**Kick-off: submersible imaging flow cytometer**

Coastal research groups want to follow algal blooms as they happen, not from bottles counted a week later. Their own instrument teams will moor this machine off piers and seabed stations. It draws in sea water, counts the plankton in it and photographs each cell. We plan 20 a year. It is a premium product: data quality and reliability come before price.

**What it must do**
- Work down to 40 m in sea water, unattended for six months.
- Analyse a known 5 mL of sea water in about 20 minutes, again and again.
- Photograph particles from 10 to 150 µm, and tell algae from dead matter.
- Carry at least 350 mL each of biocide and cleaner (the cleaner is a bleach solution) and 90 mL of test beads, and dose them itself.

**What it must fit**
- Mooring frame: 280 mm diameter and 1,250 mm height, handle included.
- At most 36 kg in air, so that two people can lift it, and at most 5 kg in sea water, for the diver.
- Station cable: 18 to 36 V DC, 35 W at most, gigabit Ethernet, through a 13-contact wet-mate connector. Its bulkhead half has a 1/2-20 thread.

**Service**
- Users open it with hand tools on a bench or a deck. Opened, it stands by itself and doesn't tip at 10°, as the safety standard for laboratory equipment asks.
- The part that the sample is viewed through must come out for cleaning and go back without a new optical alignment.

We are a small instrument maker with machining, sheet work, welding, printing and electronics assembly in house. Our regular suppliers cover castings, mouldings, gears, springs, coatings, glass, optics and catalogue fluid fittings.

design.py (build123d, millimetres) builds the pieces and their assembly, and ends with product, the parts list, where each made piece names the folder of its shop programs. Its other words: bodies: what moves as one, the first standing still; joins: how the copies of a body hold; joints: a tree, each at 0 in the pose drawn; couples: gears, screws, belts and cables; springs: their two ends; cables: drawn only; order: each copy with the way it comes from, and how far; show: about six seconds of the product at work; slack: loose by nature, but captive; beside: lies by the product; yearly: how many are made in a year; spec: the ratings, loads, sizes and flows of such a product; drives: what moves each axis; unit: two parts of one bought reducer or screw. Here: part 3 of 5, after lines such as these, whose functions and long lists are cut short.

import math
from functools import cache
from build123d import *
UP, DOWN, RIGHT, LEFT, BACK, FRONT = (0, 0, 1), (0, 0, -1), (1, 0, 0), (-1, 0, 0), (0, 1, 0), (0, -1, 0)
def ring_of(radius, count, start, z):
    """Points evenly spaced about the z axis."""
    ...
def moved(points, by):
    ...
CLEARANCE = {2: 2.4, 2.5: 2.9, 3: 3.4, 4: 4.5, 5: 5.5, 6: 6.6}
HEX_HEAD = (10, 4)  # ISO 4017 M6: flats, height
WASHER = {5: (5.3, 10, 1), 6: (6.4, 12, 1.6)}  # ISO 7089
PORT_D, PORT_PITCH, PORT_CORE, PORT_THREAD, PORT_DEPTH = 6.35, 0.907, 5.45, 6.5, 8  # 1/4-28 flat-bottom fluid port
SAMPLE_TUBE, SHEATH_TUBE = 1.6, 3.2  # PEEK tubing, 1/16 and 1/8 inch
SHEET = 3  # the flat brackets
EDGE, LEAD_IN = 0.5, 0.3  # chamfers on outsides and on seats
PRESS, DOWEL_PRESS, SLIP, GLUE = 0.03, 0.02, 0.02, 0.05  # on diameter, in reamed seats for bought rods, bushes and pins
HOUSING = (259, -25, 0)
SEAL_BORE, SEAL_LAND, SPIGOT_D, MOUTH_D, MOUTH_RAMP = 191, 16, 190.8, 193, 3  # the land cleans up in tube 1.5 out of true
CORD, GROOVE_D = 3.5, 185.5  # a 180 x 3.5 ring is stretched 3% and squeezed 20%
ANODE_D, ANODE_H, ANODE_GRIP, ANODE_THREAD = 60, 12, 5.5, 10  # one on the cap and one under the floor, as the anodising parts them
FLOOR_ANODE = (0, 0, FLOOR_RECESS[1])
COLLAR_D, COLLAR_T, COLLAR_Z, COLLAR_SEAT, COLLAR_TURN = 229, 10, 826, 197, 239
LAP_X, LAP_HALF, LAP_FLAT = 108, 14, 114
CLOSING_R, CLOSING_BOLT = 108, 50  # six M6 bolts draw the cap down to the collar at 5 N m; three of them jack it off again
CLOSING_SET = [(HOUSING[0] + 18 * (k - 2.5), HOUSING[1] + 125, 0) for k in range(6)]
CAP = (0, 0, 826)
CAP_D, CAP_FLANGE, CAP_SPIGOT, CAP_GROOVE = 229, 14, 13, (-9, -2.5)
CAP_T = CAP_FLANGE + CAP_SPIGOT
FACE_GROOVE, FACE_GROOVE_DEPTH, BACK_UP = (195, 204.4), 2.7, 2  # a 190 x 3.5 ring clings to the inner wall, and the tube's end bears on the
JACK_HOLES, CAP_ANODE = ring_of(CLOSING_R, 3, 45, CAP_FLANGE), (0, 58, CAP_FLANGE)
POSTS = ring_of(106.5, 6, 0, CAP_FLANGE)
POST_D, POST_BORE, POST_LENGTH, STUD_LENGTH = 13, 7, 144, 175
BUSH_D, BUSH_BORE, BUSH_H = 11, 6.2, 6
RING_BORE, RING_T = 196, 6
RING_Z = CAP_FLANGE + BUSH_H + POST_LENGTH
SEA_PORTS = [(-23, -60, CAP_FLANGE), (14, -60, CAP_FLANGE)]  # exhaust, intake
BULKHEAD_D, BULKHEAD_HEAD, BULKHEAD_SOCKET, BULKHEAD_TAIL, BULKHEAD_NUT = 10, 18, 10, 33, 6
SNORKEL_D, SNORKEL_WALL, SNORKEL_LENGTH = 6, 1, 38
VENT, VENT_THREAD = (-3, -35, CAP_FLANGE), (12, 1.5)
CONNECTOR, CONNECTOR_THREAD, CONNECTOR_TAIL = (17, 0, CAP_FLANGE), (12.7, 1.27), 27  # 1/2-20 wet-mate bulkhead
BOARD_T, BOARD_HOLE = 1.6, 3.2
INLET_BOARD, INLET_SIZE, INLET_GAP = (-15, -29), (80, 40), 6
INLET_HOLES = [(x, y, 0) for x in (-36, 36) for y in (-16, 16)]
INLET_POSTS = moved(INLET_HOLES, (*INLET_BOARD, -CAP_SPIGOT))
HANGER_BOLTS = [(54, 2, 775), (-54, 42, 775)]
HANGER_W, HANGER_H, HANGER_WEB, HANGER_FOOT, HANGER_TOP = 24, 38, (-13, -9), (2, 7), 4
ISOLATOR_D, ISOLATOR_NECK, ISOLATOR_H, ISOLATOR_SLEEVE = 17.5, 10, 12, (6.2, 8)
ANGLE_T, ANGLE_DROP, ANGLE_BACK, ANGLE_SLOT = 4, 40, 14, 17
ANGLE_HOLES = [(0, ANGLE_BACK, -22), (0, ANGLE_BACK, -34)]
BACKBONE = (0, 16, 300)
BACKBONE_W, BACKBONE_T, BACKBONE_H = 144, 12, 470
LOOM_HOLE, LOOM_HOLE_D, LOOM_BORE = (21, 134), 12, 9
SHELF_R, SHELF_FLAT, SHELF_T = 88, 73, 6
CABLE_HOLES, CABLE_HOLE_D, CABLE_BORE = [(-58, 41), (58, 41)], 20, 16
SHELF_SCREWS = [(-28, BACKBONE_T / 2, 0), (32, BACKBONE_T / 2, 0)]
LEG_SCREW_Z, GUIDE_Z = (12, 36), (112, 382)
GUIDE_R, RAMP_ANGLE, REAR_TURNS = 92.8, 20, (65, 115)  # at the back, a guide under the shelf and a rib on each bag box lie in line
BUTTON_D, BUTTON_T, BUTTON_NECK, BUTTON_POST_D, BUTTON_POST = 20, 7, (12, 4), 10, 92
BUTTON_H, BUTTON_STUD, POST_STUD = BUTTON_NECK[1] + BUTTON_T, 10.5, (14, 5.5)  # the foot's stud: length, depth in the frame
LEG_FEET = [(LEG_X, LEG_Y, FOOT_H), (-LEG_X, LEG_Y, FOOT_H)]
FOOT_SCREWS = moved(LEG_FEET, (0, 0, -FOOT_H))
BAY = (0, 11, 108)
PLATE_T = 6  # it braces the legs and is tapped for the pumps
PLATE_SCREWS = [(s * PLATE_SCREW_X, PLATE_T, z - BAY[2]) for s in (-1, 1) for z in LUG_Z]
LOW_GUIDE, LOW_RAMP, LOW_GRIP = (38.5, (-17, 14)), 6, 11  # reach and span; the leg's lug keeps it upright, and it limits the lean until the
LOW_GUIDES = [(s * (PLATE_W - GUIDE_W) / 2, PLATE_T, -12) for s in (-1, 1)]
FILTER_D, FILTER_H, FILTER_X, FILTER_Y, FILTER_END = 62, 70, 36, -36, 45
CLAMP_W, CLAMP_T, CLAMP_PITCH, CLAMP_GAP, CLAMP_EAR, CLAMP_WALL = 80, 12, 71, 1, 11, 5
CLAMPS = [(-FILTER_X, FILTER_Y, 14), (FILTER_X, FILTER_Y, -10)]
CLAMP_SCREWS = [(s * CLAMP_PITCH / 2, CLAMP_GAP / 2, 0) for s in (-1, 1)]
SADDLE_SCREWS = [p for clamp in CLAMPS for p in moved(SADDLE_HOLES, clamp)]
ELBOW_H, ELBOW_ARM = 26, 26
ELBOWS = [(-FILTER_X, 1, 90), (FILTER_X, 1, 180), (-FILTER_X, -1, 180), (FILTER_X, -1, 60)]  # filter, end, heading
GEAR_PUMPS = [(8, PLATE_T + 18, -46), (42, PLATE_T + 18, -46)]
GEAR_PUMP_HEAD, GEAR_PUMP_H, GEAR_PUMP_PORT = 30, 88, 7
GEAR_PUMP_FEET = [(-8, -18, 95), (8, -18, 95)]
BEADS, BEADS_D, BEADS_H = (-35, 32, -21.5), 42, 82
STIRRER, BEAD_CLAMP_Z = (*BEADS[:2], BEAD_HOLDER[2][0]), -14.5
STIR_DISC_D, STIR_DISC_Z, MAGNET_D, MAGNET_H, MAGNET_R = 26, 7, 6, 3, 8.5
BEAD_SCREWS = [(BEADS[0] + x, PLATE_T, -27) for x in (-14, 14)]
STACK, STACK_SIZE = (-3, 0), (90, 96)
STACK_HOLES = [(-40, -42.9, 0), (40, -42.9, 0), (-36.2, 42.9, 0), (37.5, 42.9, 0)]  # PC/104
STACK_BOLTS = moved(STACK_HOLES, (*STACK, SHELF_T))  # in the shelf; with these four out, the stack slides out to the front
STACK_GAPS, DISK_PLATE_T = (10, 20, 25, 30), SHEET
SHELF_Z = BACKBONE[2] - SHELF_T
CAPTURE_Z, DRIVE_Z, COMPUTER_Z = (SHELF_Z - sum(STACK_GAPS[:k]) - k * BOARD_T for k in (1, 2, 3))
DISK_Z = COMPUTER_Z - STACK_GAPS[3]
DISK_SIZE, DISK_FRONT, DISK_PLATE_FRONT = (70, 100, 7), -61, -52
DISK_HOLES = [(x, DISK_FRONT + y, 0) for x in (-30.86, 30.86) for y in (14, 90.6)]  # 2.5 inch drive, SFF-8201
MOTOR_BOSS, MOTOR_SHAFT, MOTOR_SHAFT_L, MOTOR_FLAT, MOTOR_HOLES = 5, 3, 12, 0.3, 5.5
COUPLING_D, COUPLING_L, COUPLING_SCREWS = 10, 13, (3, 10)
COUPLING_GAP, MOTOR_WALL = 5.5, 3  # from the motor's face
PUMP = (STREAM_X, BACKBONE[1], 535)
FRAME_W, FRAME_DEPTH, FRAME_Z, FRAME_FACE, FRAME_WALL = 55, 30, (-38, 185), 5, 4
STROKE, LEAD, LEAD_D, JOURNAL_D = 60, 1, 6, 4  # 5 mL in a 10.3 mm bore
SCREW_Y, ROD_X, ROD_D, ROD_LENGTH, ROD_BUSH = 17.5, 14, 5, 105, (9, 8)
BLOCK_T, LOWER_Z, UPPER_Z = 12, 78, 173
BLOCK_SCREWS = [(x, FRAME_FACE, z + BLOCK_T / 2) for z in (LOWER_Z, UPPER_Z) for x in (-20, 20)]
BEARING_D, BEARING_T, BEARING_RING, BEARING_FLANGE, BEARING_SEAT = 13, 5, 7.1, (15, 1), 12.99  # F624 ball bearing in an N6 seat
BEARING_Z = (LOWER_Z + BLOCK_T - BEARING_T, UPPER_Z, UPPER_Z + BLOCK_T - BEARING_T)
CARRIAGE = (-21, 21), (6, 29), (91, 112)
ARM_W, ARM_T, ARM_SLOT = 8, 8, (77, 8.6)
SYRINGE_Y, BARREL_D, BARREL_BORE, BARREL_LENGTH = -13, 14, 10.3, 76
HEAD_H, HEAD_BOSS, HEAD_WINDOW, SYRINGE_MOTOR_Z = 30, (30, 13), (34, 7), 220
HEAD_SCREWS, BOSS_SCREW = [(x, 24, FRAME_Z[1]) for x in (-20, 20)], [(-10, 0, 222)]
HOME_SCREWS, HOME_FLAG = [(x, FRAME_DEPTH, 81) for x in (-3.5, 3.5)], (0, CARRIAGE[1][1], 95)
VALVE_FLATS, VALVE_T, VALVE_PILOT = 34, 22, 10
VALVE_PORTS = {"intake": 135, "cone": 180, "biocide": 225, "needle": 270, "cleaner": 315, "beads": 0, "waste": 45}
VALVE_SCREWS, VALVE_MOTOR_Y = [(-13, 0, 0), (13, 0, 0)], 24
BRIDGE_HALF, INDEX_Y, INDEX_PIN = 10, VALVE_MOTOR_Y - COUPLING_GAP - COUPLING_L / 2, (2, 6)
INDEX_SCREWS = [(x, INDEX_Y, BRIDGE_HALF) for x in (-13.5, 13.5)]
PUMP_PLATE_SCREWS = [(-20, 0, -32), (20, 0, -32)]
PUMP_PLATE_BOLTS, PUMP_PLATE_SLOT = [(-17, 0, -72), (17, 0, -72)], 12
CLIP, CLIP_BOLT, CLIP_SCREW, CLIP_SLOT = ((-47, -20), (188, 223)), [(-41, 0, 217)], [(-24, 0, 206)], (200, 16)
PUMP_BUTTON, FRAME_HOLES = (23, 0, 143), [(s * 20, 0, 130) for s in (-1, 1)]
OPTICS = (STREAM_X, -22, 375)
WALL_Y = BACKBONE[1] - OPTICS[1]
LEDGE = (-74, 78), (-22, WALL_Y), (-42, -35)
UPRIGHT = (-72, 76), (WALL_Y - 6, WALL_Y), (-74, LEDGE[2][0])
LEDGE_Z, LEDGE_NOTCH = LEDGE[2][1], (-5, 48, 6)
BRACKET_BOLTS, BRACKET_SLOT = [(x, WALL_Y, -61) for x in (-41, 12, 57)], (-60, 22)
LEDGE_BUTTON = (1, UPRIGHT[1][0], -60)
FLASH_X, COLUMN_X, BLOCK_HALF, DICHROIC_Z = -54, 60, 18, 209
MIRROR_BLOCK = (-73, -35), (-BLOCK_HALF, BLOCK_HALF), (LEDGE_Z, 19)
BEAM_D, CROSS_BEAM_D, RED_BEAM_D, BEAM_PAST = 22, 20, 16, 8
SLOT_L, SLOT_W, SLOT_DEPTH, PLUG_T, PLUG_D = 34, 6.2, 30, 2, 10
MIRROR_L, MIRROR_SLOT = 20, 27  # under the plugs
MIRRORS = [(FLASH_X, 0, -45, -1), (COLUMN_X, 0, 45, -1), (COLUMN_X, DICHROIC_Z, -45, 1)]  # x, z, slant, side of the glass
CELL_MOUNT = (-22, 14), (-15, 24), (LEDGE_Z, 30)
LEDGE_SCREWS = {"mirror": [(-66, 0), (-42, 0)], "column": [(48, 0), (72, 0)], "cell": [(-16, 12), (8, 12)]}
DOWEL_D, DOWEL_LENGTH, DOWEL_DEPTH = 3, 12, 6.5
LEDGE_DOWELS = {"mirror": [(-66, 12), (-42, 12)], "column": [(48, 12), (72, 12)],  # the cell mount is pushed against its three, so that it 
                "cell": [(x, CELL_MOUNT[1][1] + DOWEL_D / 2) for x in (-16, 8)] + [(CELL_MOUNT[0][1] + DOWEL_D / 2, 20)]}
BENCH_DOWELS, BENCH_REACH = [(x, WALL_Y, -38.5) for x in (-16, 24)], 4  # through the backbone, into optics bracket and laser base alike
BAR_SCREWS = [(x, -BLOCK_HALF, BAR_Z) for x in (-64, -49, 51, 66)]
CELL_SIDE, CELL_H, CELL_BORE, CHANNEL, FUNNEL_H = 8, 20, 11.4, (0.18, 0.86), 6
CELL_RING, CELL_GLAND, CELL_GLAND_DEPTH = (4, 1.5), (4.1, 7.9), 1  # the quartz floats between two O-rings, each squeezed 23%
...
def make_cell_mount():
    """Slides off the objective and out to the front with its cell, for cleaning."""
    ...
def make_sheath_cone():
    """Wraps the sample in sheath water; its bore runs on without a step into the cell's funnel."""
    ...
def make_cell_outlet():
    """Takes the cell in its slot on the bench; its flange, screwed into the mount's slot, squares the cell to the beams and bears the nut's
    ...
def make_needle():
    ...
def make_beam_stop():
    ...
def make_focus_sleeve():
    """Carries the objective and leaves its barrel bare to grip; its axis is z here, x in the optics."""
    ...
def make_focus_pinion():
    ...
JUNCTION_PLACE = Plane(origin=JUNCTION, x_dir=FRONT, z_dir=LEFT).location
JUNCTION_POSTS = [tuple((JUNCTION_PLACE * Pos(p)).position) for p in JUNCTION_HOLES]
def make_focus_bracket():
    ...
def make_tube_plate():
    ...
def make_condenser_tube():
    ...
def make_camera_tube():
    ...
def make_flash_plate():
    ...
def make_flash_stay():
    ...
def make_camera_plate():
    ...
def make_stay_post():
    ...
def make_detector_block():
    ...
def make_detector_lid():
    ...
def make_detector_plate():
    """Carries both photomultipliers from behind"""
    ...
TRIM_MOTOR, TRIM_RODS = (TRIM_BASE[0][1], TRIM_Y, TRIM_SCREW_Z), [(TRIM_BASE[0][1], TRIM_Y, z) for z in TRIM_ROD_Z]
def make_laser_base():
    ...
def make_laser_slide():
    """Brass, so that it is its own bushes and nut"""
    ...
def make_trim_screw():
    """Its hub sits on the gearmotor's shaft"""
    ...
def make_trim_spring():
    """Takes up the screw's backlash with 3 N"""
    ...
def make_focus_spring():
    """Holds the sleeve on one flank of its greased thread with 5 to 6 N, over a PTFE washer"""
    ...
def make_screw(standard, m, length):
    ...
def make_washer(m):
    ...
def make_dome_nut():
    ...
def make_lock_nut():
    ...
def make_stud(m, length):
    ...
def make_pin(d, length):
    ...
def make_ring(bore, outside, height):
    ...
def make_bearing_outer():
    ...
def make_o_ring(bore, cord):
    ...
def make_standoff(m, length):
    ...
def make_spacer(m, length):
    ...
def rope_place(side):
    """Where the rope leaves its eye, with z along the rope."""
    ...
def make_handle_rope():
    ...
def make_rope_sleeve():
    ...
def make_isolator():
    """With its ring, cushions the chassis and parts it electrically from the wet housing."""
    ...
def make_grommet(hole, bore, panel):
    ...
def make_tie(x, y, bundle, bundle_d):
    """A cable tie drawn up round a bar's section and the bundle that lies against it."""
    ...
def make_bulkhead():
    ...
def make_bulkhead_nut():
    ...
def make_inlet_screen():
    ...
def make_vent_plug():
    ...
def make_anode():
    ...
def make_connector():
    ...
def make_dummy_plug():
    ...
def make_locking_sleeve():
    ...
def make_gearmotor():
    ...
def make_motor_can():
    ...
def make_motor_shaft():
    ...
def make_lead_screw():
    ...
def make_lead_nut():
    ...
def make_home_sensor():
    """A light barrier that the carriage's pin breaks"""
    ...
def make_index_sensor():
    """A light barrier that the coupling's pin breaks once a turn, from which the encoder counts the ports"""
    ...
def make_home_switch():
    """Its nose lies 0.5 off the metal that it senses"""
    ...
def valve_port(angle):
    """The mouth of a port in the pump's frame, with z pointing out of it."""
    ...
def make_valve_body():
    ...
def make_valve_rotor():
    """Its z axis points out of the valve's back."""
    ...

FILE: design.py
def port_stud():
    """The 1/4-28 stud and ferrule that seat in a port whose mouth is at z = 0."""
    disc(PORT_D, -5, 2)
    disc(5.2, -PORT_DEPTH, -5)


def make_syringe_barrel():
    with BuildPart() as barrel:
        port_stud()
        disc(BARREL_D, 1, BARREL_LENGTH)
        bores([(0, 0, BARREL_LENGTH)], UP, BARREL_BORE, BARREL_LENGTH - 6)
        Hole(0.5)
    return barrel.part


def make_syringe_plunger():
    top = CARRIAGE[2][1] - ARM_T - VALVE_FLATS / 2
    with BuildPart() as plunger:
        disc(BARREL_BORE - 0.04, 7.5, 14.5)  # the carriage meets its block before the seal meets the glass
        disc(4, 14.5, top)
        disc(10, top - 7, top)
        bores([(0, 0, top)], UP, 3, 5)
    return plunger.part


NUT_TOP = 11


def make_tube_nut(tube):
    with BuildPart() as nut:
        port_stud()
        hexagon(9, 2, NUT_TOP)
        Hole(tube / 2)
    return nut.part


def make_needle_nut():
    with BuildPart() as nut:
        port_stud()
        hexagon(7, 2, NEEDLE_NUT_H)
        Hole(SAMPLE_TUBE / 2)
    return nut.part


def fitting_arm(length):
    """One port of a union or tee along z, with its nut."""
    disc(UNION_D, 0, length - UNION_NUT)
    disc(PORT_D, length - UNION_NUT, length - 8)
    hexagon(8.6, length - 8, length)


def make_union():
    with BuildPart() as union:
        fitting_arm(UNION_L / 2)
        mirror(about=Plane.XY)
        Hole(SAMPLE_TUBE / 2)
    return union.part


def make_relief_valve():
    """Lets the needle's line off to the exhaust at 1 bar over the sea, so 5 bar at 40 m"""
    with BuildPart() as valve:
        fitting_arm(TEE_L / 2)
        disc(RELIEF_D, 0, TEE_L / 2 - UNION_NUT - 2)
        mirror(about=Plane.XY)
        Hole(SAMPLE_TUBE / 2)
    return valve.part


def make_tee(length=TEE_L):
    with BuildPart() as tee:
        fitting_arm(length / 2)
        mirror(about=Plane.XY)
        with BuildSketch(Plane.YZ):
            Circle(UNION_D / 2 - 0.5)
        extrude(amount=TEE_BRANCH - 8)
        with BuildSketch(Plane.YZ.offset(TEE_BRANCH - 8)):
            RegularPolygon(4.3, 6, major_radius=False)
        extrude(amount=8)
        with BuildSketch(Plane.XZ):  # the web, with its two mounting holes
            plate_outline((0, TEE_WEB[0]), (-TEE_WEB[1], TEE_WEB[1]))
            with Locations(*[(TEE_HOLE[0], s * TEE_HOLE[1]) for s in (-1, 1)]):
                Circle(1.25, mode=Mode.SUBTRACT)
        extrude(amount=3, both=True)
        Hole(SAMPLE_TUBE / 2)
        bores([(TEE_BRANCH, 0, 0)], RIGHT, SAMPLE_TUBE - 0.2, TEE_BRANCH)
    return tee.part


def make_quick_coupler():
    half = QUICK_L / 2
    with BuildPart() as coupler:
        turned((0, -half + 8), (QUICK_D, -half + 8), (QUICK_D, -8), (QUICK_D - 2, -7), (QUICK_D, -6), (QUICK_D, 8), (10, 10), (10, half - 7), (0, half - 7))
        hexagon(10, half - 7, half)
        hexagon(10, -half, 8 - half)
        Hole(SAMPLE_TUBE / 2)
    return coupler.part


NPT = 13.6, 1.411  # 1/4 NPT


def make_capsule_filter():
    half, shoulder = FILTER_H / 2, 9
    with BuildPart() as capsule:
        disc(FILTER_D, -half, half)
        fillet(capsule.edges().filter_by(GeomType.CIRCLE), shoulder)
        disc(FILTER_D + 3, -3, 7)
        for d, z in ((FILTER_D - 2 * shoulder - 2, half + 1.5), (28, half + 4), (21, FILTER_END), (NPT[0], FILTER_END + 10)):
            disc(d, -z, z)
        for side in (1, -1):  # vents
            with BuildSketch(Plane.YZ.offset(side * 15)):
                with Locations((0, side * (half - 6))):
                    Circle(5)
            extrude(amount=side * (FILTER_X - 16))
        turned((6, -FILTER_END - 10), (6, 4 - half), (44, 4 - half), (FILTER_D - 5, 12 - half), (FILTER_D - 5, half - 12), (44, half - 4), (6, half - 4), (6, FILTER_END + 10),
               (0, FILTER_END + 10), (0, -FILTER_END - 10), mode=Mode.SUBTRACT)
    return capsule.part


def make_elbow():
    with BuildPart() as elbow:
        hexagon(16, 0, 19)
        turned((0, 19), (10, 19), (10, ELBOW_H + 3), (6, ELBOW_H + 5.5), (0, ELBOW_H + 5.5))
        with BuildSketch(Plane.YZ):
            with Locations((0, ELBOW_H)):
                Circle(4)
        extrude(amount=13)
        with BuildSketch(Plane.YZ.offset(13)):
            with Locations((0, ELBOW_H)):
                RegularPolygon(5.5, 6, major_radius=False)
        extrude(amount=ELBOW_ARM - 13)
        bores([(0, 0, 0)], DOWN, NPT[0], 13)
        bores([(0, 0, 0)], DOWN, 4, ELBOW_H + 2)
        bores([(ELBOW_ARM, 0, ELBOW_H)], RIGHT, SHEATH_TUBE, ELBOW_ARM)
    return elbow.part


def make_gear_pump():
    """Head below, magnet cup and motor above"""
    half = GEAR_PUMP_HEAD / 2
    with BuildPart() as pump:
        block((-half, half), (-half, half), (0, 22))
        block((-half, half), (GEAR_PUMP_FEET[0][1], -half), (0, GEAR_PUMP_FEET[0][2] + 5))
        disc(28, 22, 44)
        disc(24, 44, GEAR_PUMP_H)
        turned((0, 10), (16, 10), (16, 15), (4.06, 15), (4.06, 25), (19, 25), (19, 41), (0, 41), mode=Mode.SUBTRACT)
        mouths = [(s * GEAR_PUMP_PORT, 0, 0) for s in (-1, 1)]
        ports(mouths, DOWN)
        bores(mouths, DOWN, SAMPLE_TUBE, 11)
        clearance(GEAR_PUMP_FEET, BACK, 3, 3)
    return pump.part


def make_pump_rotor():
    """Driving gear, shaft and magnet"""
    with BuildPart() as rotor:
        with BuildSketch(Plane.XY.offset(10.05)):
            Circle(4)
            with PolarLocations(4.2, 12):
                Rectangle(1.6, 1)
        extrude(amount=4.9)
        disc(4, 11, 26)
        disc(18, 25.05, 40.5)
    return rotor.part


def make_bead_reservoir():
    with BuildPart() as reservoir:
        turned((0, 0), (BEADS_D - 2, 0), (BEADS_D, 1), (BEADS_D, BEADS_H), (8, BEADS_H), (6, BEADS_H + 6),
               (SAMPLE_TUBE, BEADS_H + 6), (SAMPLE_TUBE, BEADS_H - 1), (BEADS_D - 2, BEADS_H - 1), (BEADS_D - 2, 1), (0, 1))
    return reservoir.part


def make_reagent_bag():
    """It holds no air, so it is drawn off at the top"""
    outline, top = box_section(BOX_WALL + 0.2), BOX_WALL + BAG_H
    with BuildPart() as bag:
        extrude(Pos(0, 0, BOX_WALL) * outline, BAG_H)
        chamfer(bag.edges().group_by(Axis.Z)[0] + bag.edges().group_by(Axis.Z)[-1], 2)
        with Locations((*BAG_PORT, top)):
            Cylinder(4, 8)
        bores([(*BAG_PORT, top + 4)], UP, SAMPLE_TUBE, 10)
    return bag.part


def make_bag_strap():
    """Goes over the box's mouth"""
    outside, box, low = box_section(-1), box_section(0), BOX_H - STRAP_DROP
    with BuildPart() as strap:
        extrude(Pos(0, 0, low) * outside, STRAP_DROP + 1)
        extrude(Pos(0, 0, low) * box, STRAP_DROP, mode=Mode.SUBTRACT)
        block(STRAP_X, (-BOX_R, BOX_R), (0, 2 * BOX_H), Mode.INTERSECT)
    return strap.part


def make_desiccant():
    with BuildPart() as sachet:
        Box(*DESICCANT_SIZE, align=(Align.CENTER, Align.MIN, Align.CENTER))
        fillet(sachet.edges(), 3)
    return sachet.part


def make_climate_sensor():
    """Humidity and temperature, for finding leaks"""
    with BuildPart() as sensor:
        block((-5, 5), (0, 3), (-18, 5))
        block((-4, 4), (3, 5), (-18, -6))
        clearance([(0, 0, 0)], BACK, 3, 3)
    return sensor.part


def make_flow_cell():
    """A polished funnel of 28 degrees narrows sheath and sample into the channel"""
    with BuildPart() as cell:
        Box(CELL_SIDE, CELL_SIDE, CELL_H)
        Box(*CHANNEL, CELL_H, mode=Mode.SUBTRACT)
        turned((0, CELL_H / 2 - FUNNEL_H), (CONE_CHAMBER, CELL_H / 2), (0, CELL_H / 2), mode=Mode.SUBTRACT)
    return cell.part


def make_objective():
    nose, shoulder = OBJECTIVE_X
    with BuildPart() as objective:
        turned((0, nose), (10, nose), (OBJECTIVE_D - 2, nose + 2), (OBJECTIVE_D, nose + 2.5), (OBJECTIVE_D, shoulder), (RMS[0], shoulder), (RMS[0], shoulder + 4.5), (12, shoulder + 4.5), (12, shoulder), (0, shoulder))
    return objective.part


def make_mirror():
    with BuildPart() as glass:
        block((-MIRROR_L / 2, MIRROR_L / 2), (0.1 - SLOT_W / 2, SLOT_W / 2 - 0.1), (-SLOT_DEPTH, -PLUG_T - 0.5))
    return glass.part


def make_green_filter():
    with BuildPart() as ring:
        disc(CROSS_BEAM_D - GLUE, -FILTER_SPIGOT, 0)
        disc(FILTER_RING[0], 0, FILTER_RING[1])
        bores([(0, 0, FILTER_RING[1])], UP, LENS_BORE, 1)
    return ring.part


def make_seal_tape():
    with BuildPart() as tape:
        Box(24, 6, 0.2, align=(Align.CENTER, Align.CENTER, Align.MIN))
    return tape.part


def make_cube():
    with BuildPart() as cube:
        Box(CUBE, CUBE, CUBE)
    return cube.part


def make_lens():
    with BuildPart() as lens:
        with BuildSketch(Plane.XZ):
            with BuildLine():
                Polyline((0, 7), (0, 0), (LENS_D / 2, 0), (LENS_D / 2, 2))
                RadiusArc((LENS_D / 2, 2), (0, 7), -14.6)
            make_face()
        revolve(axis=Axis.Z)
    return lens.part


def make_flash():
    width, depth, height = FLASH_SIZE
    with BuildPart() as flash:
        block((-width / 2, width / 2), (-depth / 2, depth / 2), (0, height))
        disc(LENS_D, -4, 0)
        block((-8, 8), (-3, 5), (height, height + 6))
        bores(FLASH_HOLES, FRONT, 3, 6)
    return flash.part


CAMERA_PLUGS = {"ethernet": (2, 5, 72), "trigger": (16, -9, 80)}

def make_camera():
    width, depth, height = CAMERA_SIZE
    x, y, top = CAMERA_PLUGS["ethernet"]
    with BuildPart() as camera:
        block((-width / 2, width / 2), (STAY_Y, STAY_Y + depth), (0, height))
        fillet(camera.edges().filter_by(Axis.Z), 3)
        bores([(0, 0, 0)], DOWN, C_MOUNT[0], 5)
        bores([(0, 0, 0)], DOWN, 20, 17.5)
        bores(CAMERA_HOLES, FRONT, 3, 4)
        block((x - 7, x + 7), (y - 5, y + 5), (height, top))
    return camera.part


def make_camera_plug():
    x, y, top = CAMERA_PLUGS["trigger"]
    z = CAMERA_SIZE[2]
    with BuildPart() as plug:
        turned((0, z), (11, z), (11, z + 3), (13, z + 3), (13, z + 13), (10, z + 14), (9, z + 16), (6, top), (0, top))
    return plug.part


def make_pmt(z, holes, d, depth, sunk=0):
    """A photomultiplier module that reaches from its window at z = 0 to z."""
    with BuildPart() as pmt:
        block((-PMT_SIDE / 2, PMT_SIDE / 2), (-PMT_T / 2, PMT_T / 2), sorted((0, z)))
        chamfer(pmt.edges().filter_by(Axis.Z), EDGE)
        with Locations((*PMT_GLAND[:2], z)):
            Cylinder(3, 2 * PMT_GLAND[2])
        bores(holes, BACK, d, depth)
        if sunk:
            clearance(holes, FRONT, 2.5, PMT_T - sunk, sunk)
    return pmt.part


PMT_PLACES = [(PMT_X[0], 0, DETECTOR[2][0]), (PMT_X[1], 0, DETECTOR[2][1])]


def make_laser():
    with BuildPart() as laser:
        disc(LASER_D, *LASER_Y)
        bores([(0, 0, LASER_Y[0])], DOWN, 6, 3)
    return laser.part


COMPUTER_PORTS = {"sea": (45, -18, 8), "camera": (45, 0, 8), "power": (22, -48, 4), "disk": (2, -48, -2), "serial": (-22, -48, -2), "usb": (-45, -22, 5)}


def make_computer():
    width, depth = STACK_SIZE
    with BuildPart() as computer:
        add(bare_board(STACK_SIZE, STACK_HOLES))
        block((-28, 18), (-24, 26), (BOARD_T, 5))  # heat sink
        for x in range(-28, 18, 5):
            block((x, x + 1), (-24, 26), (5, 17))
        for name in ("sea", "camera"):
            y = COMPUTER_PORTS[name][1]
            block((width / 2 - 21, width / 2), (y - 8, y + 8), (BOARD_T, 15))
        block((-width / 2, 14 - width / 2), (-29, -15), (BOARD_T, 9))
        block((14, 30), (-depth / 2, 8 - depth / 2), (BOARD_T, 7))
        block((-32, 32), (-depth / 2, 8 - depth / 2), (-5, 0))
    return computer.part


def make_disk():
    width, depth, thick = DISK_SIZE
    with BuildPart() as disk:
        block((-width / 2, width / 2), (DISK_FRONT, DISK_FRONT + depth), (0, thick))
        bores(DISK_HOLES, DOWN, 3, 5)
    return disk.part


def make_plug():
    with BuildPart() as plug:
        Box(*PLUG_SIZE)
        chamfer(plug.edges().filter_by(Axis.Y), 1.5)
    return plug.part


def make_usb_plug():
    with BuildPart() as plug:
        block((-8, 8), (-4, 4), (-22, -4))
        chamfer(plug.edges().filter_by(Axis.Y).group_by(Axis.Z)[-1], 3)
        disc(6, -4, 0)
        block((-6, 6), (-2.25, 2.25), (-33, -22))
    return plug.part


# Places

housing, cap, pump, optics, bay = (Pos(p) for p in (HOUSING, CAP, PUMP, OPTICS, BAY))
collars = [housing * Pos(0, 0, COLLAR_Z) * Rot(0, 0, COLLAR_TURN + turn) for turn in (0, 180)]
hangers = [Pos(p) * Rot(0, 0, turn) for p, turn in zip(HANGER_BOLTS, (0, 180))]
inlet_board = cap * Pos(*INLET_BOARD, -CAP_SPIGOT - INLET_GAP) * Rot(0, 180, 0)
capture_board, drive_board, computer, disk = (Pos(*STACK, z) for z in (CAPTURE_Z, DRIVE_Z, COMPUTER_Z, DISK_Z))
junction_board = optics * JUNCTION_PLACE * Pos(0, 0, JUNCTION_GAP)
flash, camera = optics * Pos(FLASH_X, 0, FLASH_Z), optics * Pos(COLUMN_X, 0, CAMERA_Z)
screw_axis = pump * Pos(0, SCREW_Y, 0)
beam_axis = optics * Plane(origin=(0, 0, 0), x_dir=(0, *FOCUS_MOTOR[1:]), z_dir=RIGHT).location * Rot(0, 0, 180 / SLEEVE_TEETH)
elbows = [bay * Pos(x, FILTER_Y, end * FILTER_END) * Rot(0, 0, heading) * Rot(90 - 90 * end, 0, 0) for x, end, heading in ELBOWS]
unions = {name: facing([at], way)[0] for name, (at, way) in UNIONS.items()}
tees = {name: Plane(origin=at, x_dir=branch, z_dir=way).location for name, (at, way, branch) in TEES.items()}
needle_tee = optics * Pos(0, 0, UNION_Z + UNION_L / 2) * Rot(0, 0, 90)
anodes = [cap * Pos(CAP_ANODE), housing * facing([FLOOR_ANODE], DOWN)[0]]
switches = [optics * place for place in SWITCH_PLACES]
quicks = {name: facing([at], way)[0] for name, (at, way) in QUICKS.items()}
plugs = {name: Plane(origin=at, x_dir=(way[2], 0, -way[0]), z_dir=way).location for name, (at, way) in HARNESS_PLUGS.items()}
usb_plugs = [facing([at], way)[0] for at, way in SERVICE_PLUGS]
motors = {name: datum * Plane(origin=at, x_dir=along, z_dir=way).location for name, datum, at, along, way in (
    ("syringe", pump, (0, SCREW_Y, SYRINGE_MOTOR_Z), LEFT, DOWN), ("valve", pump, (0, VALVE_MOTOR_Y, 0), UP, FRONT), ("focus", optics, FOCUS_MOTOR, UP, RIGHT),
    ("laser trim", optics, TRIM_MOTOR, UP, LEFT), ("stirrer", bay, STIRRER, RIGHT, UP))}
shaft_turns = {"valve": -90, "focus": (270 - GEAR_RISE) % (360 / PINION_TEETH)}
shafts = {name: place * Rot(0, 0, shaft_turns.get(name, 0)) for name, place in motors.items()}
hubs = {name: place * Pos(0, 0, COUPLING_GAP) for name, place in shafts.items()}
nuts = {name: pump * valve_port(angle) for name, angle in VALVE_PORTS.items()}
nuts |= {name: cap * facing([(x, y, z - BULKHEAD_TAIL)], DOWN)[0] for name, (x, y, z) in zip(("sea out", "sea in"), SEA_PORTS)}
nuts |= {"purge": optics * facing([(-CONE_SIDE / 2, 0, CONE_PORT_Z)], LEFT)[0], "outlet": optics * facing([(0, 0, OUTLET_Z[0])], DOWN)[0]}
sheath_nuts = {"sheath": optics * facing([(0, CONE_SIDE / 2, CONE_PORT_Z)], BACK)[0]}
sheath_nuts |= {f"{end} {k + 1}": bay * Pos(at) * facing([(s * GEAR_PUMP_PORT, 0, 0)], DOWN)[0] for k, at in enumerate(GEAR_PUMPS) for end, s in (("suction", -1), ("delivery", 1))}


def seats(datum, points, way, grip=0):
    """Where heads bear: grip out from each hole's mouth."""
    return [datum * place * Pos(0, 0, grip) for place in facing(points, way)]


def set_screws(hub, heights, radius=MOTOR_SHAFT / 2 - MOTOR_FLAT):
    return seats(hub, [(0, radius, z) for z in heights], BACK, 4)


here, washer_t = Location(), WASHER[5][2]
motor_grips = {"syringe": MOTOR_WALL, "valve": MOTOR_WALL, "focus": 2, "laser trim": TRIM_CHEEKS[1], "stirrer": MOTOR_WALL}
guides = [Pos(BACKBONE) * Pos(p) * Rot(0, 0, 90 - 90 * side) for side in (1, -1) for p in edge_holes(side, GUIDE_Z)]
stack_posts = [seats(Pos(*STACK, z), STACK_HOLES, DOWN) for z in (SHELF_Z, CAPTURE_Z, DRIVE_Z, COMPUTER_Z)]
button_posts = seats(pump, [PUMP_BUTTON], FRONT) + seats(optics, [LEDGE_BUTTON], FRONT)

FASTENERS = {  # standard, thread, length, seats
    "Anode screw": ("ISO4762", 6, 14, [anode * Pos(0, 0, ANODE_GRIP) for anode in anodes]),
    "Closing bolt": ("ISO4017", 6, CLOSING_BOLT, seats(here, CLOSING_SET, DOWN, -HEX_HEAD[1])),
    "Collar screw": ("ISO4017", 6, 12, [s for half in collars for s in seats(half, [(LAP_FLAT, 0, COLLAR_T / 2)], RIGHT)]),
    "Hanger screw": ("ISO4762", 6, 16, [s for hanger in hangers for s in seats(hanger, [(0, 0, HANGER_H)], DOWN, HANGER_TOP)]),
    "Hanger bolt": ("ISO4762", 6, 25, seats(here, HANGER_BOLTS, DOWN, ANGLE_T)),
    "Angle bolt": ("ISO4762", 5, 12, [s for hanger in hangers for s in seats(hanger, ANGLE_HOLES, FRONT, ANGLE_T + washer_t)]),
    "Shelf screw": ("ISO10642", 4, 14, seats(Pos(BACKBONE), SHELF_SCREWS, DOWN, SHELF_T)),
    "Leg screw": ("ISO4762", 4, 16, [s for side in (1, -1) for s in seats(Pos(BACKBONE), edge_holes(side, LEG_SCREW_Z), (side, 0, 0), 10)]),
    "Guide screw": ("ISO4762", 4, 16, [s for guide in guides for s in seats(guide, [(0, 0, 0)], RIGHT, 10)]),
    "Rear guide screw": ("ISO7045", 4, 16, seats(Pos(0, 0, SHELF_Z), REAR_SCREWS, UP)),
    "Low guide screw": ("ISO4762", 4, 16, seats(bay, LOW_GUIDES, BACK, LOW_GRIP)),
    "Foot screw": ("ISO10642", 4, 30, seats(here, FOOT_SCREWS, DOWN, -0.1)),
    "Plate screw": ("ISO7045", 3, 12, seats(bay, PLATE_SCREWS, FRONT, PLATE_T)),
    "Clamp screw": ("ISO4762", 4, 25, [s for clamp in CLAMPS for s in seats(bay * Pos(clamp), CLAMP_SCREWS, FRONT, CLAMP_EAR + CLAMP_GAP / 2)]),
    "Saddle screw": ("ISO10642", 3, 12, seats(bay, SADDLE_SCREWS, BACK, PLATE_T)),
    "Gear pump screw": ("ISO4762", 3, 8, seats(bay, GEAR_PUMP_SCREWS, BACK, 3)),
    "Holder screw": ("ISO7045", 3, 10, seats(bay, BEAD_SCREWS, FRONT, PLATE_T)),
    "Reservoir screw": ("ISO4026", 4, 8, seats(bay, [(BEADS[0], BEADS[1] + BEADS_D / 2, BEAD_CLAMP_Z)], BACK, 8)),
    "Motor screw": ("ISO4762", 2, 6, [s for name, motor in motors.items() for s in seats(motor, motor_holes((0, 0, 0), RIGHT), UP, motor_grips[name])]),
    "Set screw": ("ISO4026", 3, 4, set_screws(hubs["syringe"], COUPLING_SCREWS) + set_screws(screw_axis, [FRAME_Z[1] + 4], JOURNAL_D / 2) + set_screws(hubs["valve"], COUPLING_SCREWS)
                  + [s for name in ("focus", "laser trim", "stirrer") for s in set_screws(hubs[name], COUPLING_SCREWS[:1])] + seats(optics, [(-LASER_D / 2, TRIM_Y, 0)], LEFT, 4)),
    "Block screw": ("ISO4762", 3, 8, seats(pump, BLOCK_SCREWS, FRONT, 2)),
    "Head screw": ("ISO4762", 3, 35, seats(pump, HEAD_SCREWS, UP, HEAD_H)),
    "Boss screw": ("ISO4762", 2.5, 5, seats(pump, BOSS_SCREW, FRONT)),
    "Plunger screw": ("ISO4762", 3, 12, seats(pump, [(0, SYRINGE_Y, CARRIAGE[2][1])], UP)),
    "Valve screw": ("ISO4762", 3, 30, seats(pump, VALVE_SCREWS, BACK, VALVE_MOTOR_Y)),
    "Home screw": ("ISO4762", 2, 6, seats(pump, HOME_SCREWS, BACK, 3)),
    "Index screw": ("ISO4762", 2, 6, seats(pump, INDEX_SCREWS, UP, 3)),
    "Pump plate screw": ("ISO7045", 3, 8, seats(pump, PUMP_PLATE_SCREWS, FRONT, SHEET)),
    "Clip screw": ("ISO7045", 2.5, 8, seats(pump, CLIP_SCREW, FRONT, SHEET)),
    "Pump bolt": ("ISO4762", 5, 12, seats(pump, PUMP_PLATE_BOLTS + CLIP_BOLT, FRONT, SHEET + washer_t)),
    "Bracket bolt": ("ISO4762", 5, 16, seats(optics, BRACKET_BOLTS, FRONT, WALL_Y - UPRIGHT[1][0] + washer_t)),
    "Ledge screw": ("ISO4762", 4, 14, seats(optics, on_ledge(LEDGE_SCREWS), DOWN, LEDGE_Z - LEDGE[2][0])),
    "Bar screw": ("ISO4762", 3, 8, seats(optics, BAR_SCREWS, FRONT, SHEET)),
    "Cone screw": ("ISO4762", 3, 20, seats(optics, CONE_SCREWS, UP, CONE_TOP - CELL_MOUNT[2][1])),
    "Outlet screw": ("ISO4762", 3, 10, seats(optics, OUTLET_SCREWS, DOWN, OUTLET_GRIP)),
    "Stop screw": ("ISO4762", 3, 6, seats(optics, STOP_SCREWS, FRONT, STOP_T)),
    "Tube plate screw": ("ISO4762", 2.5, 8, [s for at in TUBE_PLATES for s in seats(optics * Pos(at), TUBE_PLATE_HOLES, UP, TUBE_PLATE_T)]),
    "Focus screw": ("ISO4762", 3, 14, seats(optics, FOCUS_SCREWS, LEFT, FOCUS_POST[0][1] - FOCUS_POST[0][0])),
    "Detector screw": ("ISO4762", 2.5, 8, seats(optics, DETECTOR_SCREWS, LEFT, SHEET)),
    "Lid screw": ("ISO4762", 2, 5, seats(optics, LID_SCREWS, FRONT, LID_T)),
    "Detector plate screw": ("ISO7045", 3, 8, seats(optics, PMT_PLATE_SCREWS, BACK, SHEET)),
    "PMT A screw": ("ISO7045", 2.5, 8, seats(optics, PMT_A_SCREWS, BACK, SHEET)),
    "PMT B screw": ("ISO4762", 2.5, 25, seats(optics, PMT_B_SCREWS, FRONT, PMT_T - PMT_SUNK)),
    "Flash screw": ("ISO7045", 3, 8, seats(flash, FLASH_HOLES, FRONT, SHEET)),
    "Stay screw": ("ISO7045", 3, 6, seats(flash, STAY_SCREWS, FRONT, SHEET)),
    "Camera screw": ("ISO7045", 3, 6, seats(camera, CAMERA_HOLES, FRONT, SHEET)),
    "Stay bolt": ("ISO4762", 5, 12, seats(optics, STAY_BOLTS, FRONT, SHEET + washer_t)),
    "Post bolt": ("ISO4762", 5, 20, seats(optics, STAY_BOLTS, BACK, WALL_Y - STAY_Y + BACKBONE_T)),
    "Laser base screw": ("ISO4762", 3, 10, seats(optics, TRIM_SCREWS, BACK, TRIM_BASE[1][1] - TRIM_BASE[1][0])),
    "Height screw": ("ISO4026", 3, 8, [s for way in (UP, DOWN) for s in seats(optics, [(0, HEIGHT_SCREW_Y, way[2] * LASER_D / 2)], way, 8)]),
    "Switch screw": ("ISO4762", 2, 6, seats(optics, SWITCH_SCREWS[0] + SWITCH_SCREWS[1], BACK, SWITCH_SIZE[2])),
    "Sensor screw": ("ISO7045", 3, 8, seats(here, [CLIMATE_SENSOR], BACK, 3)),
    "Tray screw": ("ISO4762", 4, 8, seats(here, TRAY_POSTS, BACK, TRAY_GAP + TRAY_T)),
    "Stack bolt": ("ISO7045", 3, 10, seats(Pos(0, 0, SHELF_Z), STACK_BOLTS, UP)),
    "Stack screw": ("ISO7045", 3, 6, seats(disk, STACK_HOLES, DOWN, DISK_PLATE_T)),
    "Disk screw": ("ISO7045", 3, 6, seats(disk, DISK_HOLES, DOWN, DISK_PLATE_T)),
    "Inlet screw": ("ISO7045", 3, 6, seats(inlet_board, INLET_HOLES, UP, BOARD_T)),
    "Junction screw": ("ISO7045", 3, 6, seats(junction_board, JUNCTION_HOLES, UP, BOARD_T)),
}
WASHERED = ("Angle bolt", "Pump bolt", "Bracket bolt", "Stay bolt")


def fitted(name):
    *size, places = FASTENERS[name]
    return [place * make_screw(*size) for place in places]


def washers(name):
    return [place * Pos(0, 0, -washer_t) * make_washer(5) for place in FASTENERS[name][3]]


def each(piece, places):
    return [place * piece for place in places]


if __name__ == "__main__":
    gearmotor, motor_can, motor_shaft = make_gearmotor(), make_motor_can(), make_motor_shaft()
    cap_rings = [cap * Pos(p) for p in POSTS]
    bearing_places = [screw_axis * Pos(0, 0, z + BEARING_T * (k == 1)) * Rot(180 * (k == 1), 0, 0) for k, z in enumerate(BEARING_Z)]
    assembly = Compound(children=[
        housing * make_pressure_tube(),  # Pressure tube-1
        housing * make_tube_floor(),  # Tube floor-1
        *each(make_collar_half(), collars),  # Collar half
        *each(make_washer(6), seats(Pos(0, 32, 0), CLOSING_SET, UP)),  # Closing washer
        *each(make_closing_sleeve(), seats(Pos(0, 16, 0), CLOSING_SET, UP)),  # Closing sleeve
        *each(make_anode(), anodes),  # Anode
        cap * make_end_cap(),  # End cap-1
        cap * Pos(0, 0, CAP_GROOVE[0] + BACK_UP + CORD / 2) * make_o_ring(GROOVE_D, CORD),  # Cap O-ring-1
        cap * Pos(0, 0, CAP_GROOVE[0]) * make_ring(GROOVE_D, SPIGOT_D, BACK_UP),  # Back-up ring-1
        cap * Pos(0, 0, FACE_GROOVE_DEPTH - CORD / 2) * make_o_ring(FACE_GROOVE[0], CORD),  # Face O-ring-1
        *each(make_stud(6, STUD_LENGTH), [p * Pos(0, 0, STUD_LENGTH - 11) for p in cap_rings]),  # Cage stud
        *each(make_post_bush(), cap_rings),  # Post bush
        *each(make_cage_post(), [p * Pos(0, 0, BUSH_H) for p in cap_rings]),  # Cage post
        cap * Pos(0, 0, RING_Z) * make_cage_ring(),  # Cage ring-1
        *each(make_washer(6), [p * Pos(0, 0, RING_Z + RING_T - CAP_FLANGE) for p in cap_rings]),  # Cage washer
        *each(make_dome_nut(), [p * Pos(0, 0, RING_Z + RING_T - CAP_FLANGE + WASHER[6][2]) for p in cap_rings]),  # Dome nut
        cap * make_handle_rope(),  # Handle rope-1
        *each(make_rope_sleeve(), [cap * rope_place(side) for side in (-1, 1)]),  # Rope sleeve
        *each(make_bulkhead(), seats(cap, SEA_PORTS, UP)),  # Bulkhead
        *each(make_o_ring(10, 1.5), seats(cap, SEA_PORTS, UP, 0.575)),  # Bulkhead O-ring
        *each(make_bulkhead_nut(), seats(cap, SEA_PORTS, UP, -CAP_T - BULKHEAD_NUT)),  # Bulkhead nut
        *each(make_snorkel(), seats(cap, SEA_PORTS, UP, BULKHEAD_HEAD - BULKHEAD_SOCKET)),  # Snorkel
        cap * Pos(SEA_PORTS[1]) * Pos(0, 0, BULKHEAD_HEAD - BULKHEAD_SOCKET + SNORKEL_LENGTH) * make_inlet_screen(),  # Inlet screen-1
        cap * Pos(VENT) * make_vent_plug(),  # Vent plug-1
        cap * Pos(VENT) * Pos(0, 0, 0.75) * make_o_ring(12, 2),  # Vent O-ring-1
        cap * Pos(CONNECTOR) * make_connector(),  # Connector-1
        cap * Pos(CONNECTOR) * Pos(0, 0, 0.75) * make_o_ring(12.7, 2),  # Connector O-ring-1
        cap * Pos(CONNECTOR) * make_dummy_plug(),  # Dummy plug-1
        cap * Pos(CONNECTOR) * make_locking_sleeve(),  # Locking sleeve-1
        *each(make_standoff(3, INLET_GAP), seats(cap, INLET_POSTS, DOWN)),  # Inlet standoff
        inlet_board * make_inlet_board(),  # Inlet board-1
        *each(make_hanger(), hangers),  # Hanger
        *each(make_hanger_angle(), hangers),  # Hanger angle
        *each(make_isolator(), hangers),  # Isolator
        *each(make_ring(ISOLATOR_SLEEVE[1], ISOLATOR_D, HANGER_FOOT[0]), hangers),  # Isolator ring
        *each(make_ring(*ISOLATOR_SLEEVE, ISOLATOR_H), hangers),  # Isolator sleeve
        *each(make_washer(6), [p * Pos(0, 0, ISOLATOR_H) for p in hangers]),  # Hanger washer
        *each(make_lock_nut(), [p * Pos(0, 0, ISOLATOR_H + WASHER[6][2]) for p in hangers]),  # Hanger nut
        Pos(BACKBONE) * make_backbone(),  # Backbone-1
        *each(make_side_guide(), guides),  # Side guide
        *each(make_rear_guide(), [Pos(0, 0, SHELF_Z) * Rot(0, 0, turn) for turn in REAR_TURNS]),  # Rear guide
        *each(make_low_guide(), seats(bay, LOW_GUIDES, UP)),  # Low guide
        *each(make_stud(4, POST_STUD[0]), [p * Pos(0, 0, POST_STUD[0] - POST_STUD[1]) for p in button_posts]),  # Post stud
        *each(make_button_post(), button_posts),  # Button post
        *each(make_guide_button(), [p * Pos(0, 0, BUTTON_POST) for p in button_posts]),  # Guide button
        Pos(0, 0, SHELF_Z) * make_shelf(),  # Shelf-1
        *each(make_grommet(CABLE_HOLE_D, CABLE_BORE, SHELF_T), [Pos(x, y, SHELF_Z) for x, y in CABLE_HOLES]),  # Shelf grommet
        seats(Pos(BACKBONE), [(LOOM_HOLE[0], 0, LOOM_HOLE[1])], BACK)[0] * make_grommet(LOOM_HOLE_D, LOOM_BORE, BACKBONE_T),  # Loom grommet-1
        *each(make_tie(*LOOM_TIE), [Pos(0, 0, z) * Rot(0, 90 - 90 * side, 0) for side in (1, -1) for z in LOOM_TIES[side]]),  # Loom tie
        *each(make_tie(*LEG_TIE), [Pos(0, 0, z) * Rot(0, 90 - 90 * side, 0) for side in (1, -1) for z in LEG_TIES]),  # Leg tie
        *each(make_leg(), [Pos(p) * Rot(0, 0, turn) for p, turn in zip(LEG_FEET, (0, 180))]),  # Leg
        here * make_foot(),  # Foot-1
        bay * make_filter_plate(),  # Filter plate-1
        *each(make_filter_saddle(), seats(bay, CLAMPS, UP)),  # Filter saddle
        *each(make_filter_strap(), seats(bay, CLAMPS, UP)),  # Filter strap
        *each(make_capsule_filter(), [bay * Pos(s * FILTER_X, FILTER_Y, 0) * Rot(0, 0, 90 + 90 * s) for s in (-1, 1)]),  # Capsule filter
        *each(make_elbow(), elbows),  # Elbow
        *each(make_gear_pump(), seats(bay, GEAR_PUMPS, UP)),  # Gear pump
        *each(make_pump_rotor(), seats(bay, GEAR_PUMPS, UP)),  # Pump rotor
        bay * make_bead_holder(),  # Bead holder-1
        bay * Pos(BEADS) * make_bead_reservoir(),  # Bead reservoir-1
        hubs["stirrer"] * make_stir_rotor(),  # Stir rotor-1
        *each(make_pin(MAGNET_D, MAGNET_H), seats(hubs["stirrer"], ring_of(MAGNET_R, 2, 0, STIR_DISC_Z + MAGNET_H + 1), UP)),  # Stir magnet
        *each(make_spacer(3, STACK_GAPS[0]), stack_posts[0]),  # Capture standoff
        *each(make_standoff(3, STACK_GAPS[1]), stack_posts[1]),  # Drive standoff
        *each(make_standoff(3, STACK_GAPS[2]), stack_posts[2]),  # Computer standoff
        *each(make_standoff(3, STACK_GAPS[3]), stack_posts[3]),  # Disk standoff

        capture_board * make_capture_board(),  # Capture board-1
        drive_board * make_drive_board(),  # Drive board-1
        computer * make_computer(),  # Computer-1
        disk * make_disk_plate(),  # Disk plate-1
        disk * make_disk(),  # Disk-1
        pump * make_pump_frame(),  # Pump frame-1
        pump * make_lower_block(),  # Lower block-1
        pump * make_upper_block(),  # Upper block-1
        pump * make_motor_head(),  # Motor head-1
        *each(make_bearing_outer(), bearing_places),  # Bearing outer
        *each(make_ring(JOURNAL_D, BEARING_RING, BEARING_T), bearing_places),  # Bearing inner
        screw_axis * make_lead_screw(),  # Lead screw-1
        screw_axis * make_lead_nut(),  # Lead nut-1
        screw_axis * Pos(0, 0, FRAME_Z[1]) * make_thrust_collar(),  # Thrust collar-1
        *each(make_coupling(), [hubs["syringe"], hubs["valve"]]),  # Coupling
        *each(make_pin(ROD_D, ROD_LENGTH), [screw_axis * Pos(s * ROD_X, 0, LOWER_Z + 1) for s in (-1, 1)]),  # Guide rod
        *each(make_ring(ROD_D + 0.04, *ROD_BUSH), [screw_axis * Pos(s * ROD_X, 0, z) for z in (CARRIAGE[2][0] + EDGE, CARRIAGE[2][1] - EDGE - ROD_BUSH[1]) for s in (-1, 1)]),  # Rod bush
        pump * make_carriage(),  # Carriage-1
        seats(pump, [HOME_FLAG], BACK, -4)[0] * make_pin(2, 10),  # Home flag-1
        pump * make_home_sensor(),  # Home sensor-1
        pump * make_valve_body(),  # Valve body-1
        shafts["valve"] * Pos(0, 0, VALVE_MOTOR_Y) * Rot(0, 180, 0) * make_valve_rotor(),  # Valve rotor-1
        pump * make_valve_bridge(),  # Valve bridge-1
        seats(hubs["valve"], [(0, 0, COUPLING_L / 2)], FRONT, MOTOR_SHAFT / 2 + 0.1)[0] * make_pin(*INDEX_PIN),  # Index pin-1
        pump * make_index_sensor(),  # Index sensor-1
        pump * valve_port(90) * make_syringe_barrel(),  # Syringe barrel-1
        pump * valve_port(90) * make_syringe_plunger(),  # Syringe plunger-1
        pump * make_pump_plate(),  # Pump plate-1
        pump * make_pump_clip(),  # Pump clip-1
        motors["syringe"] * gearmotor,  # Syringe motor-1
        motors["syringe"] * motor_can,  # Syringe motor can-1
        shafts["syringe"] * motor_shaft,  # Syringe motor shaft-1
        motors["valve"] * gearmotor,  # Valve motor-1
        motors["valve"] * motor_can,  # Valve motor can-1
        shafts["valve"] * motor_shaft,  # Valve motor shaft-1
        *each(gearmotor, [motors[n] for n in ("focus", "laser trim", "stirrer")]),  # Small motor
        *each(motor_can, [motors[n] for n in ("focus", "laser trim", "stirrer")]),  # Small motor can
        *each(motor_shaft, [shafts[n] for n in ("focus", "laser trim", "stirrer")]),  # Small motor shaft
        optics * make_optics_bracket(),  # Optics bracket-1
        optics * make_mirror_block(),  # Mirror block-1
        optics * make_optical_block(),  # Optical block-1
        *each(make_pin(DOWEL_D, DOWEL_LENGTH), seats(optics, on_ledge(LEDGE_DOWELS), UP, -DOWEL_DEPTH) + seats(optics, FOCUS_DOWELS, LEFT, -DOWEL_DEPTH)),  # Dowel
        *each(make_pin(DOWEL_D, BACKBONE_T + 2 * BENCH_REACH), seats(optics, BENCH_DOWELS, BACK, -BENCH_REACH)),  # Bench dowel
        *each(make_mirror(), [optics * mirror_place(*m) for m in MIRRORS[:2]]),  # Fold mirror
        optics * mirror_place(*MIRRORS[2]) * make_mirror(),  # Dichroic-1
        *each(make_slot_plug(), [optics * mirror_place(*m) for m in MIRRORS[::2]]),  # Slot plug
        optics * mirror_place(*MIRRORS[1]) * make_slot_plug(),  # Grey slot plug-1
        optics * Pos(COLUMN_X + 4, -BLOCK_HALF, 2) * Rot(90, 0, 0) * Rot(0, 0, -45) * make_seal_tape(),  # Seal tape-1
        optics * make_cross_bar(),  # Cross bar-1
        optics * make_cell_mount(),  # Cell mount-1
        optics * make_cell_outlet(),  # Cell outlet-1
        optics * make_flow_cell(),  # Flow cell-1
        *each(make_o_ring(*CELL_RING), [optics * Pos(0, 0, s * (CELL_H / 2 + CELL_END + CELL_GLAND_DEPTH) / 2) for s in (-1, 1)]),  # Cell O-ring
        optics * make_sheath_cone(),  # Sheath cone-1
        optics * make_needle(),  # Needle-1
        optics * Pos(0, 0, CONE_TOP) * make_needle_nut(),  # Needle nut-1
        needle_tee * make_tee(UNION_L),  # Needle tee-1
        optics * make_beam_stop(),  # Beam stop-1
        beam_axis * make_focus_sleeve(),  # Focus sleeve-1
        beam_axis * make_objective(),  # Objective-1
        beam_axis * Pos(0, 0, CELL_MOUNT[0][1]) * make_focus_spring(),  # Focus spring-1
        beam_axis * Pos(0, 0, SLEEVE_X[0] - THRUST_WASHER[2]) * make_ring(*THRUST_WASHER),  # Thrust washer-1
        *each(make_home_switch(), switches),  # Home switch
        hubs["focus"] * make_focus_pinion(),  # Focus pinion-1
        optics * make_focus_bracket(),  # Focus bracket-1
        *each(make_standoff(3, JUNCTION_GAP), seats(optics, JUNCTION_POSTS, LEFT)),  # Junction standoff
        junction_board * make_junction_board(),  # Junction board-1
        *each(make_tube_plate(), seats(optics, TUBE_PLATES, UP)),  # Tube plate
        flash * Pos(0, 0, -CONDENSER_H) * make_condenser_tube(),  # Condenser tube-1
        flash * Pos(0, 0, LENS_Z - CONDENSER_H) * make_lens(),  # Condenser lens-1
        flash * make_flash(),  # Flash-1
        flash * make_flash_plate(),  # Flash plate-1
        flash * make_flash_stay(),  # Flash stay-1
        camera * Pos(0, 0, -CAMERA_TUBE_H) * make_camera_tube(),  # Camera tube-1
        camera * Pos(0, 0, -CAMERA_TUBE_H) * make_ring(LENS_THREAD[0], *LOCK_RING),  # Lock ring-1
        seats(optics, [(MIRROR_BLOCK[0][1], 0, 0)], RIGHT)[0] * make_green_filter(),  # Green filter-1
        camera * make_camera(),  # Camera-1
        camera * Pos(CAMERA_PLUGS["trigger"][:2]) * make_camera_plug(),  # Camera plug-1
        camera * make_camera_plate(),  # Camera plate-1
        *each(make_stay_post(), seats(optics, STAY_BOLTS, BACK)),  # Stay post
        optics * make_detector_block(),  # Detector block-1
        seats(optics, DETECTOR_PIN, DOWN)[0] * make_pin(DOWEL_D, DETECTOR[2][1] - DETECTOR[2][0]),  # Detector pin-1
        optics * Pos(CUBE_X[0], 0, DICHROIC_Z) * make_cube(),  # Mirror cube-1
        optics * Pos(CUBE_X[1], 0, DICHROIC_Z) * make_cube(),  # Dichroic cube-1
        optics * make_detector_lid(),  # Detector lid-1
        optics * make_detector_plate(),  # Detector plate-1
        optics * Pos(PMT_PLACES[0]) * make_pmt(-PMT_SIDE, moved(PMT_A_SCREWS, -Vector(PMT_PLACES[0])), 2.5, 6),  # PMT A-1
        optics * Pos(PMT_PLACES[1]) * make_pmt(PMT_SIDE, moved(PMT_B_SCREWS, -Vector(PMT_PLACES[1])), CLEARANCE[2.5], PMT_T, PMT_SUNK),  # PMT B-1
        optics * make_laser_base(),  # Laser base-1
        optics * make_laser_slide(),  # Laser slide-1
        *each(make_pin(TRIM_ROD_D, TRIM_ROD_L), seats(optics, TRIM_RODS, LEFT)),  # Trim rod
        seats(optics, [(TRIM_SLIDE[0][0], TRIM_Y, TRIM_ROD_Z[0])], LEFT)[0] * make_trim_spring(),  # Trim spring-1
        hubs["laser trim"] * make_trim_screw(),  # Trim screw-1
        seats(optics, [(0, 0, 0)], BACK)[0] * make_laser(),  # Laser-1
        *each(make_standoff(4, TRAY_GAP), seats(here, TRAY_POSTS, BACK)),  # Tray standoff
        *each(make_bag_box(), seats(here, TRAYS, UP)),  # Bag box
        *each(make_reagent_bag(), seats(here, TRAYS, UP)),  # Reagent bag
        *each(make_bag_strap(), seats(here, TRAYS, UP)),  # Bag strap
        Pos(DESICCANT) * make_desiccant(),  # Desiccant-1
        Pos(CLIMATE_SENSOR) * make_climate_sensor(),  # Climate sensor-1
        *each(make_tube_nut(SAMPLE_TUBE), nuts.values()),  # Tube nut
        *each(make_tube_nut(SHEATH_TUBE), sheath_nuts.values()),  # Sheath nut
        *each(make_union(), unions.values()),  # Union
        *each(make_tee(), tees.values()),  # Tee
        Pos(RELIEF) * make_relief_valve(),  # Relief valve-1
        *each(make_quick_coupler(), quicks.values()),  # Quick coupler
        plugs["detectors"] * make_plug(),  # Detector plug-1
        *each(make_plug(), [plugs["camera"], plugs["pumps"]]),  # Harness plug
        *each(make_usb_plug(), usb_plugs),  # Service plug
        *fitted("Anode screw"),  # Anode screw
        *fitted("Closing bolt"),  # Closing bolt
        *fitted("Collar screw"),  # Collar screw
        *fitted("Hanger screw"),  # Hanger screw
        *fitted("Hanger bolt"),  # Hanger bolt
        *fitted("Angle bolt"),  # Angle bolt
        *fitted("Shelf screw"),  # Shelf screw
        *fitted("Leg screw"),  # Leg screw
        *fitted("Guide screw"),  # Guide screw
        *fitted("Rear guide screw"),  # Rear guide screw
        *fitted("Low guide screw"),  # Low guide screw
        *fitted("Foot screw"),  # Foot screw
        *fitted("Plate screw"),  # Plate screw
        *fitted("Clamp screw"),  # Clamp screw
        *fitted("Saddle screw"),  # Saddle screw
        *fitted("Gear pump screw"),  # Gear pump screw
        *fitted("Holder screw"),  # Holder screw
        *fitted("Reservoir screw"),  # Reservoir screw
        *fitted("Motor screw"),  # Motor screw
        *fitted("Set screw"),  # Set screw
        *fitted("Block screw"),  # Block screw
        *fitted("Head screw"),  # Head screw
        *fitted("Boss screw"),  # Boss screw
        *fitted("Plunger screw"),  # Plunger screw
        *fitted("Valve screw"),  # Valve screw
        *fitted("Home screw"),  # Home screw
        *fitted("Index screw"),  # Index screw
        *fitted("Pump plate screw"),  # Pump plate screw
        *fitted("Clip screw"),  # Clip screw
        *fitted("Pump bolt"),  # Pump bolt
        *fitted("Bracket bolt"),  # Bracket bolt
        *fitted("Ledge screw"),  # Ledge screw
        *fitted("Bar screw"),  # Bar screw
        *fitted("Cone screw"),  # Cone screw
        *fitted("Outlet screw"),  # Outlet screw
        *fitted("Stop screw"),  # Stop screw
        *fitted("Tube plate screw"),  # Tube plate screw
        *fitted("Focus screw"),  # Focus screw
        *fitted("Detector screw"),  # Detector screw
        *fitted("Lid screw"),  # Lid screw
        *fitted("Detector plate screw"),  # Detector plate screw
        *fitted("PMT A screw"),  # PMT A screw
        *fitted("PMT B screw"),  # PMT B screw
        *fitted("Flash screw"),  # Flash screw
        *fitted("Stay screw"),  # Stay screw
        *fitted("Camera screw"),  # Camera screw
        *fitted("Stay bolt"),  # Stay bolt
        *fitted("Post bolt"),  # Post bolt
        *fitted("Laser base screw"),  # Laser base screw
        *fitted("Height screw"),  # Height screw
        *fitted("Switch screw"),  # Switch screw
        *fitted("Sensor screw"),  # Sensor screw
        *fitted("Tray screw"),  # Tray screw
        *fitted("Stack bolt"),  # Stack bolt
        *fitted("Stack screw"),  # Stack screw
        *fitted("Disk screw"),  # Disk screw
        *fitted("Inlet screw"),  # Inlet screw
        *fitted("Junction screw"),  # Junction screw
        *washers("Angle bolt"),  # Angle bolt washer
        *washers("Pump bolt"),  # Pump bolt washer
        *washers("Bracket bolt"),  # Bracket bolt washer
        *washers("Stay bolt"),  # Stay bolt washer
    ])


# What each piece is

ALLOY, ACETAL, STAINLESS, BRASS = "aluminium 6061-T6", "acetal (POM)", "stainless steel 303", "brass C360"
BRIGHT, BLACK, HARD, WHITE, TAN = "aluminium", "#1c1c1c anodised aluminium", "#3a382f anodised aluminium", "white plastic", "#b8a57c plastic"
